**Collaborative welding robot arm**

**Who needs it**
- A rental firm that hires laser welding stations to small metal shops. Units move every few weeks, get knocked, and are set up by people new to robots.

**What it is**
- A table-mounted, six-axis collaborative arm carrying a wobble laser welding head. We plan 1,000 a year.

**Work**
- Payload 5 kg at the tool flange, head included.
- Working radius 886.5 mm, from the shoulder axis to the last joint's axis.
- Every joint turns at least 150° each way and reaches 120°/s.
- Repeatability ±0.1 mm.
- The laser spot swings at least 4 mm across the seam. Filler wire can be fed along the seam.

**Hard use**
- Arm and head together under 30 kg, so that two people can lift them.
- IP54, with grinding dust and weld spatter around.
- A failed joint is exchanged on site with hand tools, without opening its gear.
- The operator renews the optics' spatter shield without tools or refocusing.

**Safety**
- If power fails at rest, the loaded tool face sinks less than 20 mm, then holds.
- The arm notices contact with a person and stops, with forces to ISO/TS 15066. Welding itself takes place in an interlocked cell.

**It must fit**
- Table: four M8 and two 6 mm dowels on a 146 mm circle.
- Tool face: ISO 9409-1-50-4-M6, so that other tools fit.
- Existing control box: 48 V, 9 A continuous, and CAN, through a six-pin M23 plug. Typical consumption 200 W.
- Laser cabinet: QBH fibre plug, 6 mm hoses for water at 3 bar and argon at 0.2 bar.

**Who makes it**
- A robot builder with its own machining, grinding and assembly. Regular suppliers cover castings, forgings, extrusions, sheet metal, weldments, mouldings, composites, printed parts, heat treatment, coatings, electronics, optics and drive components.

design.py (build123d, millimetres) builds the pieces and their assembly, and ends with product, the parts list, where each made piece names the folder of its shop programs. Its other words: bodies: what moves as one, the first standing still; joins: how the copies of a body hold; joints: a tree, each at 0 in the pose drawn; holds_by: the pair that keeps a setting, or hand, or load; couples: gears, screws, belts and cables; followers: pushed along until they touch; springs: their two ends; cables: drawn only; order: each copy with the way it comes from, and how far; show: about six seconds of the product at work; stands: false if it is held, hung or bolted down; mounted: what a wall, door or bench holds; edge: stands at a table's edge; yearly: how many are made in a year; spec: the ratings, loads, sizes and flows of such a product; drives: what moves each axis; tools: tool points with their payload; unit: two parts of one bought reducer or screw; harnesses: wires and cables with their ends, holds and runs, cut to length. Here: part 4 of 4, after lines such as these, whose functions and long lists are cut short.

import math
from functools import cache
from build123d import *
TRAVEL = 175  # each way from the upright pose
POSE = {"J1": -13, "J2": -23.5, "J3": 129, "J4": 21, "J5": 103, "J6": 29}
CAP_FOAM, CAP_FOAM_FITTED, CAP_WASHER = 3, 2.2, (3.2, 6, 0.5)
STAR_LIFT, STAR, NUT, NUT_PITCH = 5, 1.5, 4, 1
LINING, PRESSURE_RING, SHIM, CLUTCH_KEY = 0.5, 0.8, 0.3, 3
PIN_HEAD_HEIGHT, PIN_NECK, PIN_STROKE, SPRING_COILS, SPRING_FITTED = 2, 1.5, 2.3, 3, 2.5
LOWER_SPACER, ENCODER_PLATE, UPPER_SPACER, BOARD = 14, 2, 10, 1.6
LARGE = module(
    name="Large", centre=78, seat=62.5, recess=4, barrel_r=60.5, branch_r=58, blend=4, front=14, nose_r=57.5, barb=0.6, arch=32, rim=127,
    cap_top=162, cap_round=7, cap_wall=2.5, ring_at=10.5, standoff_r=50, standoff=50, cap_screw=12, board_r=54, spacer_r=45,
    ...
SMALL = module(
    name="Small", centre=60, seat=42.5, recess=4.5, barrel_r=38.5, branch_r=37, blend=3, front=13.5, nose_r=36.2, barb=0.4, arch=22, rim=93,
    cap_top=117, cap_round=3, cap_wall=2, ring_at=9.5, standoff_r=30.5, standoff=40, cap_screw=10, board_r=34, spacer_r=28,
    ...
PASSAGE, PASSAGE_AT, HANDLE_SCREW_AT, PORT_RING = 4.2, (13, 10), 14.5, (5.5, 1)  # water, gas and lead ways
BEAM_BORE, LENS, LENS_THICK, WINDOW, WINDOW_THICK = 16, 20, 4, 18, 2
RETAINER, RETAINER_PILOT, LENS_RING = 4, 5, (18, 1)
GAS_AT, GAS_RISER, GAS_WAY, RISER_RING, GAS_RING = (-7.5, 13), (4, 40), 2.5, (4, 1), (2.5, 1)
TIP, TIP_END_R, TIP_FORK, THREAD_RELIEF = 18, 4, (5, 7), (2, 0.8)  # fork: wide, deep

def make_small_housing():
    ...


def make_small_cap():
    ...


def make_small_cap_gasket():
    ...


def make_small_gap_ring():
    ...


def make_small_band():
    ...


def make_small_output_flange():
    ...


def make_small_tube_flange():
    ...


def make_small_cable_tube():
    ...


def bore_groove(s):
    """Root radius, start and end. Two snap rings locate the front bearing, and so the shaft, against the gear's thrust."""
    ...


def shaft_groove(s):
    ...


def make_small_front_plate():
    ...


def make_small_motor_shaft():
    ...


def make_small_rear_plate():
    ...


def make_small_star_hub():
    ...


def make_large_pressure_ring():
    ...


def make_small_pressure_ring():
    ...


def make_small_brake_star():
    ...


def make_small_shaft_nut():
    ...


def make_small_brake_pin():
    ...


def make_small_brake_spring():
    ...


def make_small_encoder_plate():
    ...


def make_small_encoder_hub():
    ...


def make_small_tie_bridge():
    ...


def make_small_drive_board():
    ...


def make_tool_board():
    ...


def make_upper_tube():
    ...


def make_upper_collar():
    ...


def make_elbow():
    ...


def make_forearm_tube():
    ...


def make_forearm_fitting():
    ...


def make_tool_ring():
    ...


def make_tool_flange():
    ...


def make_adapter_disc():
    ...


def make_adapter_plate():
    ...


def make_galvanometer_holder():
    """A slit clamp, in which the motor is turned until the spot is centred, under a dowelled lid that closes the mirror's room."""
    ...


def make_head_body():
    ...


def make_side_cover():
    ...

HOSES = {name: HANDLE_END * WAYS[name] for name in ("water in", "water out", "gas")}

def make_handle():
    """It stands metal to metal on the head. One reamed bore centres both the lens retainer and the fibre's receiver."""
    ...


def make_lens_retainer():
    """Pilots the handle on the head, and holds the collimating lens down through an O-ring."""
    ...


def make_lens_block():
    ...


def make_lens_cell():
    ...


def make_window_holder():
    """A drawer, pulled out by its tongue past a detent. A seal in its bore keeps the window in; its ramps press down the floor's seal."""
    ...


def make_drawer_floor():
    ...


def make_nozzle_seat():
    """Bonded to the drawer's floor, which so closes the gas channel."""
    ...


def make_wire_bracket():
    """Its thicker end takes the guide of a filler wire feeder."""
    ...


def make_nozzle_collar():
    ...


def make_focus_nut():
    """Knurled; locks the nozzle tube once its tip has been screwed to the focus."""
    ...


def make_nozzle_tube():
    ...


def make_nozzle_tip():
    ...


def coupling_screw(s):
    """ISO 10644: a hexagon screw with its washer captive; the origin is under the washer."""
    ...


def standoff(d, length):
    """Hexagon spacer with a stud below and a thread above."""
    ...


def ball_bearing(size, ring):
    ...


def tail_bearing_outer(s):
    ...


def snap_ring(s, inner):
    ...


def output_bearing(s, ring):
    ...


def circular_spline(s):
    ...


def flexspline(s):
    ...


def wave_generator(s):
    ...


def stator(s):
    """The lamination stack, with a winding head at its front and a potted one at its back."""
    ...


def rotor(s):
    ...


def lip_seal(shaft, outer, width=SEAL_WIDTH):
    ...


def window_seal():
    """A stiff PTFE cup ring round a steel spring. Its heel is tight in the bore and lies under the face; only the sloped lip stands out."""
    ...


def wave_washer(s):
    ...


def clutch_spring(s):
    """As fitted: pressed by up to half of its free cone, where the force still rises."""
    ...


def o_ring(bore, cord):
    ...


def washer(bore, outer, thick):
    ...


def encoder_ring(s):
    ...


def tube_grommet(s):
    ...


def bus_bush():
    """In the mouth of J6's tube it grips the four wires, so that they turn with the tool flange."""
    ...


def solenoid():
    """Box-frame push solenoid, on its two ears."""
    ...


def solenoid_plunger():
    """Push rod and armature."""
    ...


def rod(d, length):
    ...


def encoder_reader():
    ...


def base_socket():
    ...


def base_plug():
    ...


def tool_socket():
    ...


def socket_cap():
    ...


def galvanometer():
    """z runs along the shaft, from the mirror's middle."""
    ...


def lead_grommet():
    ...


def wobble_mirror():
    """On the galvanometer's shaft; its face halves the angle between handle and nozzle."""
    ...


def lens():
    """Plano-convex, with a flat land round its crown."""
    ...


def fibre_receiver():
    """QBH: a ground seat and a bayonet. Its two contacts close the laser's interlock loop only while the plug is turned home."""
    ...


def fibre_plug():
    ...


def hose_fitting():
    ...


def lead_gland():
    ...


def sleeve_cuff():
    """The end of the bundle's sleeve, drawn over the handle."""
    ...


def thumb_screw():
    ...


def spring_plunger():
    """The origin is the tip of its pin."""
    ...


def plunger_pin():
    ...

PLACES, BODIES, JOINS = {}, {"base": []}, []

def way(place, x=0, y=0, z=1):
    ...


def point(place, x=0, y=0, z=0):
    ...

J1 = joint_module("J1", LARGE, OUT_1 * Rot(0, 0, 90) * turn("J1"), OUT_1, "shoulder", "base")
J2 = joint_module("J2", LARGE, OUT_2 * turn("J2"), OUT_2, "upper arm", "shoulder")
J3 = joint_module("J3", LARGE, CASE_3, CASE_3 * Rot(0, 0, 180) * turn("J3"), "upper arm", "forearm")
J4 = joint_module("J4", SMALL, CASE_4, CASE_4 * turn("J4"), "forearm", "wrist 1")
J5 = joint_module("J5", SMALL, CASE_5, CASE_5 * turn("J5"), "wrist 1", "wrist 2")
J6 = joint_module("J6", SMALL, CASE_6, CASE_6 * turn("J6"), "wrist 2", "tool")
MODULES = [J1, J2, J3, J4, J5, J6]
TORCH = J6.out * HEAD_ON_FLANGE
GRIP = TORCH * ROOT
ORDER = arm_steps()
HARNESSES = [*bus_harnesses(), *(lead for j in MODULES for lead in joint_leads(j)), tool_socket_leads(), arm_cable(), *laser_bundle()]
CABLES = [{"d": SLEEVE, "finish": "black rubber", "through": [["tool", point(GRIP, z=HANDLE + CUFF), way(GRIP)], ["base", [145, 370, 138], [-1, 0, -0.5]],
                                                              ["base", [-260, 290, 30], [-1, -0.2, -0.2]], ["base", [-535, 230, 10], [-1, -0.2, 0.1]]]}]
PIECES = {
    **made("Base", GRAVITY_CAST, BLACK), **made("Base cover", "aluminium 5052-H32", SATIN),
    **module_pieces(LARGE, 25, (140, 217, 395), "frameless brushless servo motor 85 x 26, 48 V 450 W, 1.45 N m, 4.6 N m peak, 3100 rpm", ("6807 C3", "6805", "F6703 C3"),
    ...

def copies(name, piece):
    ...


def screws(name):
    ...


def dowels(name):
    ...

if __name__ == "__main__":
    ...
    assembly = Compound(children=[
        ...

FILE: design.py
        *copies("Large stator", stator(LARGE)),  # Large stator
        *copies("Large rotor", rotor(LARGE)),  # Large rotor
        *copies("Large wave generator", wave_generator(LARGE)),  # Large wave generator
        *copies("Large flexspline", flexspline(LARGE)),  # Large flexspline
        *copies("Large circular spline", circular_spline(LARGE)),  # Large circular spline
        *copies("Large output bearing outer ring", output_bearing(LARGE, "outer")),  # Large output bearing outer ring
        *copies("Large output bearing inner ring", output_bearing(LARGE, "inner")),  # Large output bearing inner ring
        *copies("Large wave washer", wave_washer(LARGE)),  # Large wave washer
        *copies("Large clutch spring", clutch_spring(LARGE)),  # Large clutch spring
        *copies("Large pressure ring", make_large_pressure_ring()),  # Large pressure ring
        *copies("Large friction washer", washer(*LARGE.lining, LINING)),  # Large friction washer
        *copies("Large clutch shim", washer(*LARGE.shim, SHIM)),  # Large clutch shim
        *copies("Large shaft seal", lip_seal(*LARGE.seal)),  # Large shaft seal
        *copies("Large nose seal", lip_seal(*LARGE.nose_seal)),  # Large nose seal
        *copies("Large tail bearing inner ring", ball_bearing(LARGE.tail_bearing, "inner")),  # Large tail bearing inner ring
        *copies("Large tail bearing outer ring", tail_bearing_outer(LARGE)),  # Large tail bearing outer ring
        *copies("Large bore snap ring", snap_ring(LARGE, bore_groove(LARGE)[0] - LARGE.clip[1])),  # Large bore snap ring
        *copies("Large shaft snap ring", snap_ring(LARGE, shaft_groove(LARGE)[0])),  # Large shaft snap ring
        *copies("Large spline ring", o_ring(*LARGE.spline_ring)),  # Large spline ring
        *copies("Large brim ring", o_ring(*LARGE.brim_ring)),  # Large brim ring
        *copies("Large tube grommet", tube_grommet(LARGE)),  # Large tube grommet
        *copies("Large encoder ring", encoder_ring(LARGE)),  # Large encoder ring
        *copies("Large standoff", standoff(3, LARGE.standoff)),  # Large standoff
        *copies("Large front bearing inner ring", ball_bearing(LARGE.front_bearing, "inner")),  # Large front bearing inner ring
        *copies("Large front bearing outer ring", ball_bearing(LARGE.front_bearing, "outer")),  # Large front bearing outer ring
        *copies("Large rear bearing inner ring", ball_bearing(LARGE.rear_bearing, "inner")),  # Large rear bearing inner ring
        *copies("Large rear bearing outer ring", ball_bearing(LARGE.rear_bearing, "outer")),  # Large rear bearing outer ring
        *copies("Small housing", make_small_housing()),  # Small housing
        *copies("Small cap", make_small_cap()),  # Small cap
        *copies("Small cap gasket", make_small_cap_gasket()),  # Small cap gasket
        *copies("Small gap ring", make_small_gap_ring()),  # Small gap ring
        *copies("Small band", make_small_band()),  # Small band
        *copies("Small output flange", make_small_output_flange()),  # Small output flange
        *copies("Small tube flange", make_small_tube_flange()),  # Small tube flange
        *copies("Small cable tube", make_small_cable_tube()),  # Small cable tube
        *copies("Small front plate", make_small_front_plate()),  # Small front plate
        *copies("Small rear plate", make_small_rear_plate()),  # Small rear plate
        *copies("Small motor shaft", make_small_motor_shaft()),  # Small motor shaft
        *copies("Small star hub", make_small_star_hub()),  # Small star hub
        *copies("Small brake star", make_small_brake_star()),  # Small brake star
        *copies("Small shaft nut", make_small_shaft_nut()),  # Small shaft nut
        *copies("Small encoder plate", make_small_encoder_plate()),  # Small encoder plate
        *copies("Small encoder hub", make_small_encoder_hub()),  # Small encoder hub
        *copies("Small drive board", make_small_drive_board()),  # Small drive board
        *copies("Small brake pin", make_small_brake_pin()),  # Small brake pin
        *copies("Small brake spring", make_small_brake_spring()),  # Small brake spring
        *copies("Small tie bridge", make_small_tie_bridge()),  # Small tie bridge
        *copies("Small stator", stator(SMALL)),  # Small stator
        *copies("Small rotor", rotor(SMALL)),  # Small rotor
        *copies("Small wave generator", wave_generator(SMALL)),  # Small wave generator
        *copies("Small flexspline", flexspline(SMALL)),  # Small flexspline
        *copies("Small circular spline", circular_spline(SMALL)),  # Small circular spline
        *copies("Small output bearing outer ring", output_bearing(SMALL, "outer")),  # Small output bearing outer ring
        *copies("Small output bearing inner ring", output_bearing(SMALL, "inner")),  # Small output bearing inner ring
        *copies("Small wave washer", wave_washer(SMALL)),  # Small wave washer
        *copies("Small clutch spring", clutch_spring(SMALL)),  # Small clutch spring
        *copies("Small pressure ring", make_small_pressure_ring()),  # Small pressure ring
        *copies("Small friction washer", washer(*SMALL.lining, LINING)),  # Small friction washer
        *copies("Small clutch shim", washer(*SMALL.shim, SHIM)),  # Small clutch shim
        *copies("Small shaft seal", lip_seal(*SMALL.seal)),  # Small shaft seal
        *copies("Small nose seal", lip_seal(*SMALL.nose_seal)),  # Small nose seal
        *copies("Small tail bearing inner ring", ball_bearing(SMALL.tail_bearing, "inner")),  # Small tail bearing inner ring
        *copies("Small tail bearing outer ring", tail_bearing_outer(SMALL)),  # Small tail bearing outer ring
        *copies("Small bore snap ring", snap_ring(SMALL, bore_groove(SMALL)[0] - SMALL.clip[1])),  # Small bore snap ring
        *copies("Small shaft snap ring", snap_ring(SMALL, shaft_groove(SMALL)[0])),  # Small shaft snap ring
        *copies("Small spline ring", o_ring(*SMALL.spline_ring)),  # Small spline ring
        *copies("Small brim ring", o_ring(*SMALL.brim_ring)),  # Small brim ring
        *copies("Small tube grommet", tube_grommet(SMALL)),  # Small tube grommet
        *copies("Small encoder ring", encoder_ring(SMALL)),  # Small encoder ring
        *copies("Small standoff", standoff(3, SMALL.standoff)),  # Small standoff
        *copies("Small front bearing inner ring", ball_bearing(SMALL.front_bearing, "inner")),  # Small front bearing inner ring
        *copies("Small front bearing outer ring", ball_bearing(SMALL.front_bearing, "outer")),  # Small front bearing outer ring
        *copies("Small rear bearing inner ring", ball_bearing(SMALL.rear_bearing, "inner")),  # Small rear bearing inner ring
        *copies("Small rear bearing outer ring", ball_bearing(SMALL.rear_bearing, "outer")),  # Small rear bearing outer ring
        *copies("Upper tube", make_upper_tube()),  # Upper tube
        *copies("Upper collar", make_upper_collar()),  # Upper collar
        *copies("Elbow", make_elbow()),  # Elbow
        *copies("Forearm tube", make_forearm_tube()),  # Forearm tube
        *copies("Forearm fitting", make_forearm_fitting()),  # Forearm fitting
        *copies("Tool ring", make_tool_ring()),  # Tool ring
        *copies("Tool flange", make_tool_flange()),  # Tool flange
        *copies("Tool board", make_tool_board()),  # Tool board
        *copies("Adapter disc", make_adapter_disc()),  # Adapter disc
        *copies("Adapter plate", make_adapter_plate()),  # Adapter plate
        *copies("Head body", make_head_body()),  # Head body
        *copies("Side cover", make_side_cover()),  # Side cover
        *copies("Galvanometer holder", make_galvanometer_holder()),  # Galvanometer holder
        *copies("Handle", make_handle()),  # Handle
        *copies("Lens retainer", make_lens_retainer()),  # Lens retainer
        *copies("Lens block", make_lens_block()),  # Lens block
        *copies("Lens cell", make_lens_cell()),  # Lens cell
        *copies("Window holder", make_window_holder()),  # Window holder
        *copies("Drawer floor", make_drawer_floor()),  # Drawer floor
        *copies("Wire bracket", make_wire_bracket()),  # Wire bracket
        *copies("Nozzle seat", make_nozzle_seat()),  # Nozzle seat
        *copies("Nozzle collar", make_nozzle_collar()),  # Nozzle collar
        *copies("Focus nut", make_focus_nut()),  # Focus nut
        *copies("Nozzle tube", make_nozzle_tube()),  # Nozzle tube
        *copies("Nozzle tip", make_nozzle_tip()),  # Nozzle tip
        *copies("Solenoid", solenoid()),  # Solenoid
        *copies("Solenoid plunger", solenoid_plunger()),  # Solenoid plunger
        *copies("Encoder reader", encoder_reader()),  # Encoder reader
        *copies("Lower spacer", standoff(2.5, LOWER_SPACER)),  # Lower spacer
        *copies("Upper spacer", standoff(2.5, UPPER_SPACER)),  # Upper spacer
        *copies("Base socket", base_socket()),  # Base socket
        *copies("Base plug", base_plug()),  # Base plug
        *copies("Tool socket", tool_socket()),  # Tool socket
        *copies("Socket cap", socket_cap()),  # Socket cap
        *copies("Galvanometer", galvanometer()),  # Galvanometer
        *copies("Wobble mirror", wobble_mirror()),  # Wobble mirror
        *copies("Collimating lens", lens()),  # Collimating lens
        *copies("Focus lens", lens()),  # Focus lens
        *copies("Protective window", rod(WINDOW, WINDOW_THICK)),  # Protective window
        *copies("Fibre receiver", fibre_receiver()),  # Fibre receiver
        *copies("Fibre plug", fibre_plug()),  # Fibre plug
        *copies("Hose fitting", hose_fitting()),  # Hose fitting
        *copies("Sleeve cuff", sleeve_cuff()),  # Sleeve cuff
        *copies("Thumb screw", thumb_screw()),  # Thumb screw
        *copies("Spring plunger", spring_plunger()),  # Spring plunger
        *copies("Plunger pin", plunger_pin()),  # Plunger pin
        *copies("Bus bush", bus_bush()),  # Bus bush
        *copies("Lead gland", lead_gland()),  # Lead gland
        *copies("Cap washer", washer(*CAP_WASHER)),  # Cap washer
        *copies("Port ring", o_ring(*PORT_RING)),  # Port ring
        *copies("Lens ring", o_ring(*LENS_RING)),  # Lens ring
        *copies("Riser ring", o_ring(*RISER_RING)),  # Riser ring
        *copies("Gas ring", o_ring(*GAS_RING)),  # Gas ring
        *copies("Lead grommet", lead_grommet()),  # Lead grommet
        *copies("Window seal", window_seal()),  # Window seal
        *dowels("Adapter dowel"),  # Adapter dowel
        *dowels("Block dowel"),  # Block dowel
        *dowels("Seat dowel"),  # Seat dowel
        *dowels("Upper link pin"),  # Upper link pin
        *dowels("Forearm pin"),  # Forearm pin
        *dowels("Tie pin"),  # Tie pin
        *copies("Large coupling screw", coupling_screw(LARGE)),  # Large coupling screw
        *copies("Small coupling screw", coupling_screw(SMALL)),  # Small coupling screw
        *screws("Large output screw"),  # Large output screw
        *screws("Large gear screw"),  # Large gear screw
        *screws("Large cam screw"),  # Large cam screw
        *screws("Large rear screw"),  # Large rear screw
        *screws("Small output screw"),  # Small output screw
        *screws("Small gear screw"),  # Small gear screw
        *screws("Small cam screw"),  # Small cam screw
        *screws("Small rear screw"),  # Small rear screw
        *screws("Large cap screw"),  # Large cap screw
        *screws("Small cap screw"),  # Small cap screw
        *screws("Tube screw"),  # Tube screw
        *screws("Reader screw"),  # Reader screw
        *screws("Solenoid screw"),  # Solenoid screw
        *screws("Hub screw"),  # Hub screw
        *screws("Board screw"),  # Board screw
        *screws("Large lock screw"),  # Large lock screw
        *screws("Small lock screw"),  # Small lock screw
        *screws("Collar screw"),  # Collar screw
        *screws("Base cover screw"),  # Base cover screw
        *screws("Socket screw"),  # Socket screw
        *screws("Tool ring screw"),  # Tool ring screw
        *screws("Tool board screw"),  # Tool board screw
        *screws("Adapter bolt"),  # Adapter bolt
        *screws("Disc screw"),  # Disc screw
        *screws("Plate screw"),  # Plate screw
        *screws("Side cover screw"),  # Side cover screw
        *screws("Handle screw"),  # Handle screw
        *screws("Galvanometer screw"),  # Galvanometer screw
        *screws("Clamp screw"),  # Clamp screw
        *screws("Block screw"),  # Block screw
        *screws("Bracket screw"),  # Bracket screw
        *screws("Passage plug"),  # Passage plug
        *screws("Fibre lock screw"),  # Fibre lock screw
        *screws("Water plug"),  # Water plug
        *screws("Guide screw"),  # Guide screw
        *screws("Handle trim screw"),  # Handle trim screw
    ])

CHAIN = ["base", "shoulder", "upper arm", "forearm", "wrist 1", "wrist 2", "tool"]
product = {
    "name": "Collaborative welding robot arm",
    "yearly": 1000,
    "pieces": PIECES,
    "bodies": BODIES,
    "joins": JOINS,
    "joints": [  # no hard stops: the ranges are the controller's, which also keeps the links off each other
        *({"name": j.name, "type": "hinge", "on": CHAIN[k], "moves": CHAIN[k + 1], "at": point(j.case, z=j.size.outer_front), "axis": way(j.case), "range": [-TRAVEL - POSE[j.name], TRAVEL - POSE[j.name]]}
          for k, j in enumerate(MODULES)),
        *({"name": j.spin, "type": "hinge", "on": j.fixed, "moves": j.spin, "at": point(j.case, z=j.size.rotor_at), "axis": way(j.case)} for j in MODULES),
        *({"name": f"{j.name} slip clutch", "type": "hinge", "on": j.spin, "moves": f"{j.name} star", "at": point(j.case, z=j.size.star_at + STAR / 2), "axis": way(j.case), "holds_by": j.clutch}
          for j in MODULES),
        *({"name": f"{j.name} {body}", "type": "slide", "on": j.fixed, "moves": f"{j.name} {body}", "at": point(j.brake), "axis": way(j.case), "range": [0, PIN_STROKE], **more}
          for j in MODULES for body, more in (("plunger", {"holds_by": j.solenoid + j.plunger}), ("brake pin", {}))),  # the coil's current holds the plunger
    ],
    # The brakes are drawn released: without current the spring lifts pin and plunger, and the pin's head stands between the star's spokes.
    # In a controlled stop the drive slows the motor first; once the rail is under 40 V, the board drops the coil whatever its processor does.
    # Springs of 250 and 73 N press two linings each, at mean radii of 19 and 11.2. At a friction of 0.25 the stars slip at 2.4 and 0.4 N m: 290 and 41 N m at the joints.
    # From 0.2 to 0.3 that is 230 to 345 and 33 to 50 N m: 1.8 times the rated load at least, and under the gears' momentary 395 and 70.
    "followers": [{"joint": f"{j.name} brake pin", "between": j.pin + j.plunger, "toward": 1} for j in MODULES],
    "springs": [{"copy": j.spring[0], "from": [j.fixed, point(j.brake, z=-j.size.spring_sink)], "to": [f"{j.name} brake pin", point(j.brake, z=SPRING_FITTED)]} for j in MODULES],
    # The flexspline is held and the circular spline is the output, so a 120:1 set gives 121:1.
    "couples": [{"follows": j.spin, "drive": j.name, "ratio": j.size.ratio * (-1 if j in (J1, J2) else 1), "between": j.cam + (j.flexspline if j in (J1, J2) else j.spline), "unit": True} for j in MODULES],
    "drives": [{"joint": j.name, "by": j.stator + j.rotor, "rated": j.size.rated, "peak": j.size.peak, "speed": j.size.speed, "brake": True} for j in MODULES],
    "tools": [{"on": "Tool flange-1", "at": point(TORCH), "payload_kg": 5}, {"on": "Nozzle tip-1", "at": point(PLACES["Nozzle tip"][0], z=-TIP), "payload_kg": 0}],
    "harnesses": HARNESSES,
    "cables": CABLES,
    "order": ORDER,  # coupling screws stand a turn loose until their bayonet is home, and are then tightened through the gap
    "show": [
        {"move": {"J1": 0, "J2": -2, "J3": -19, "J4": -21, "J5": 0, "J6": 0}, "seconds": 0.6},
        {"move": {"J1": -28, "J2": 23, "J3": -36, "J4": -25, "J5": -23, "J6": -87}, "seconds": 1.1},
        {"move": {"J1": -28, "J2": 25, "J3": -24, "J4": -11, "J5": -23, "J6": -87}, "seconds": 0.5},
        {"move": {"J1": -23, "J2": 34, "J3": -35, "J4": -18, "J5": -17, "J6": -48}, "seconds": 0.7, "steady": True},
        {"move": {"J1": -15, "J2": 38, "J3": -40, "J4": -19, "J5": -9, "J6": -11}, "seconds": 0.7, "steady": True},
        {"move": {"J1": -8, "J2": 35, "J3": -35, "J4": -12, "J5": -3, "J6": 27}, "seconds": 0.7, "steady": True},
        {"move": {"J1": -5, "J2": 27, "J3": -23, "J4": 0, "J5": -1, "J6": 70}, "seconds": 0.7, "steady": True},
        {"move": {"J1": -5, "J2": 24, "J3": -35, "J4": -14, "J5": -1, "J6": 70}, "seconds": 0.5},
        {"move": {"J1": 0, "J2": 0, "J3": 0, "J4": 0, "J5": 0, "J6": 0}, "seconds": 0.9},
    ],
    "stands": False,
    "mounted": ["Base-1"],  # by four M8 bolts and two dowels, which belong to the table
    "edge": [-1, 0, 175],
    "spec": {"grams": 24000 + 1800, "volts": 48, "watts": 200, "ip": 54, "mates": [["Tool flange-1", "PCD 50"], ["Base-1", "PCD 146"]],  # the head's 1.8 kg is an estimate
             "flows": [{"of": "water", "bar": 3, "in": point(GRIP * HOSES["water in"], z=8), "out": point(GRIP * HOSES["water out"], z=8), "bore": 2},
                       {"of": "argon gas", "bar": 0.2, "in": point(GRIP * HOSES["gas"], z=8), "out": point(PLACES["Nozzle tip"][0], z=-TIP / 2), "bore": 1.5}]},
}
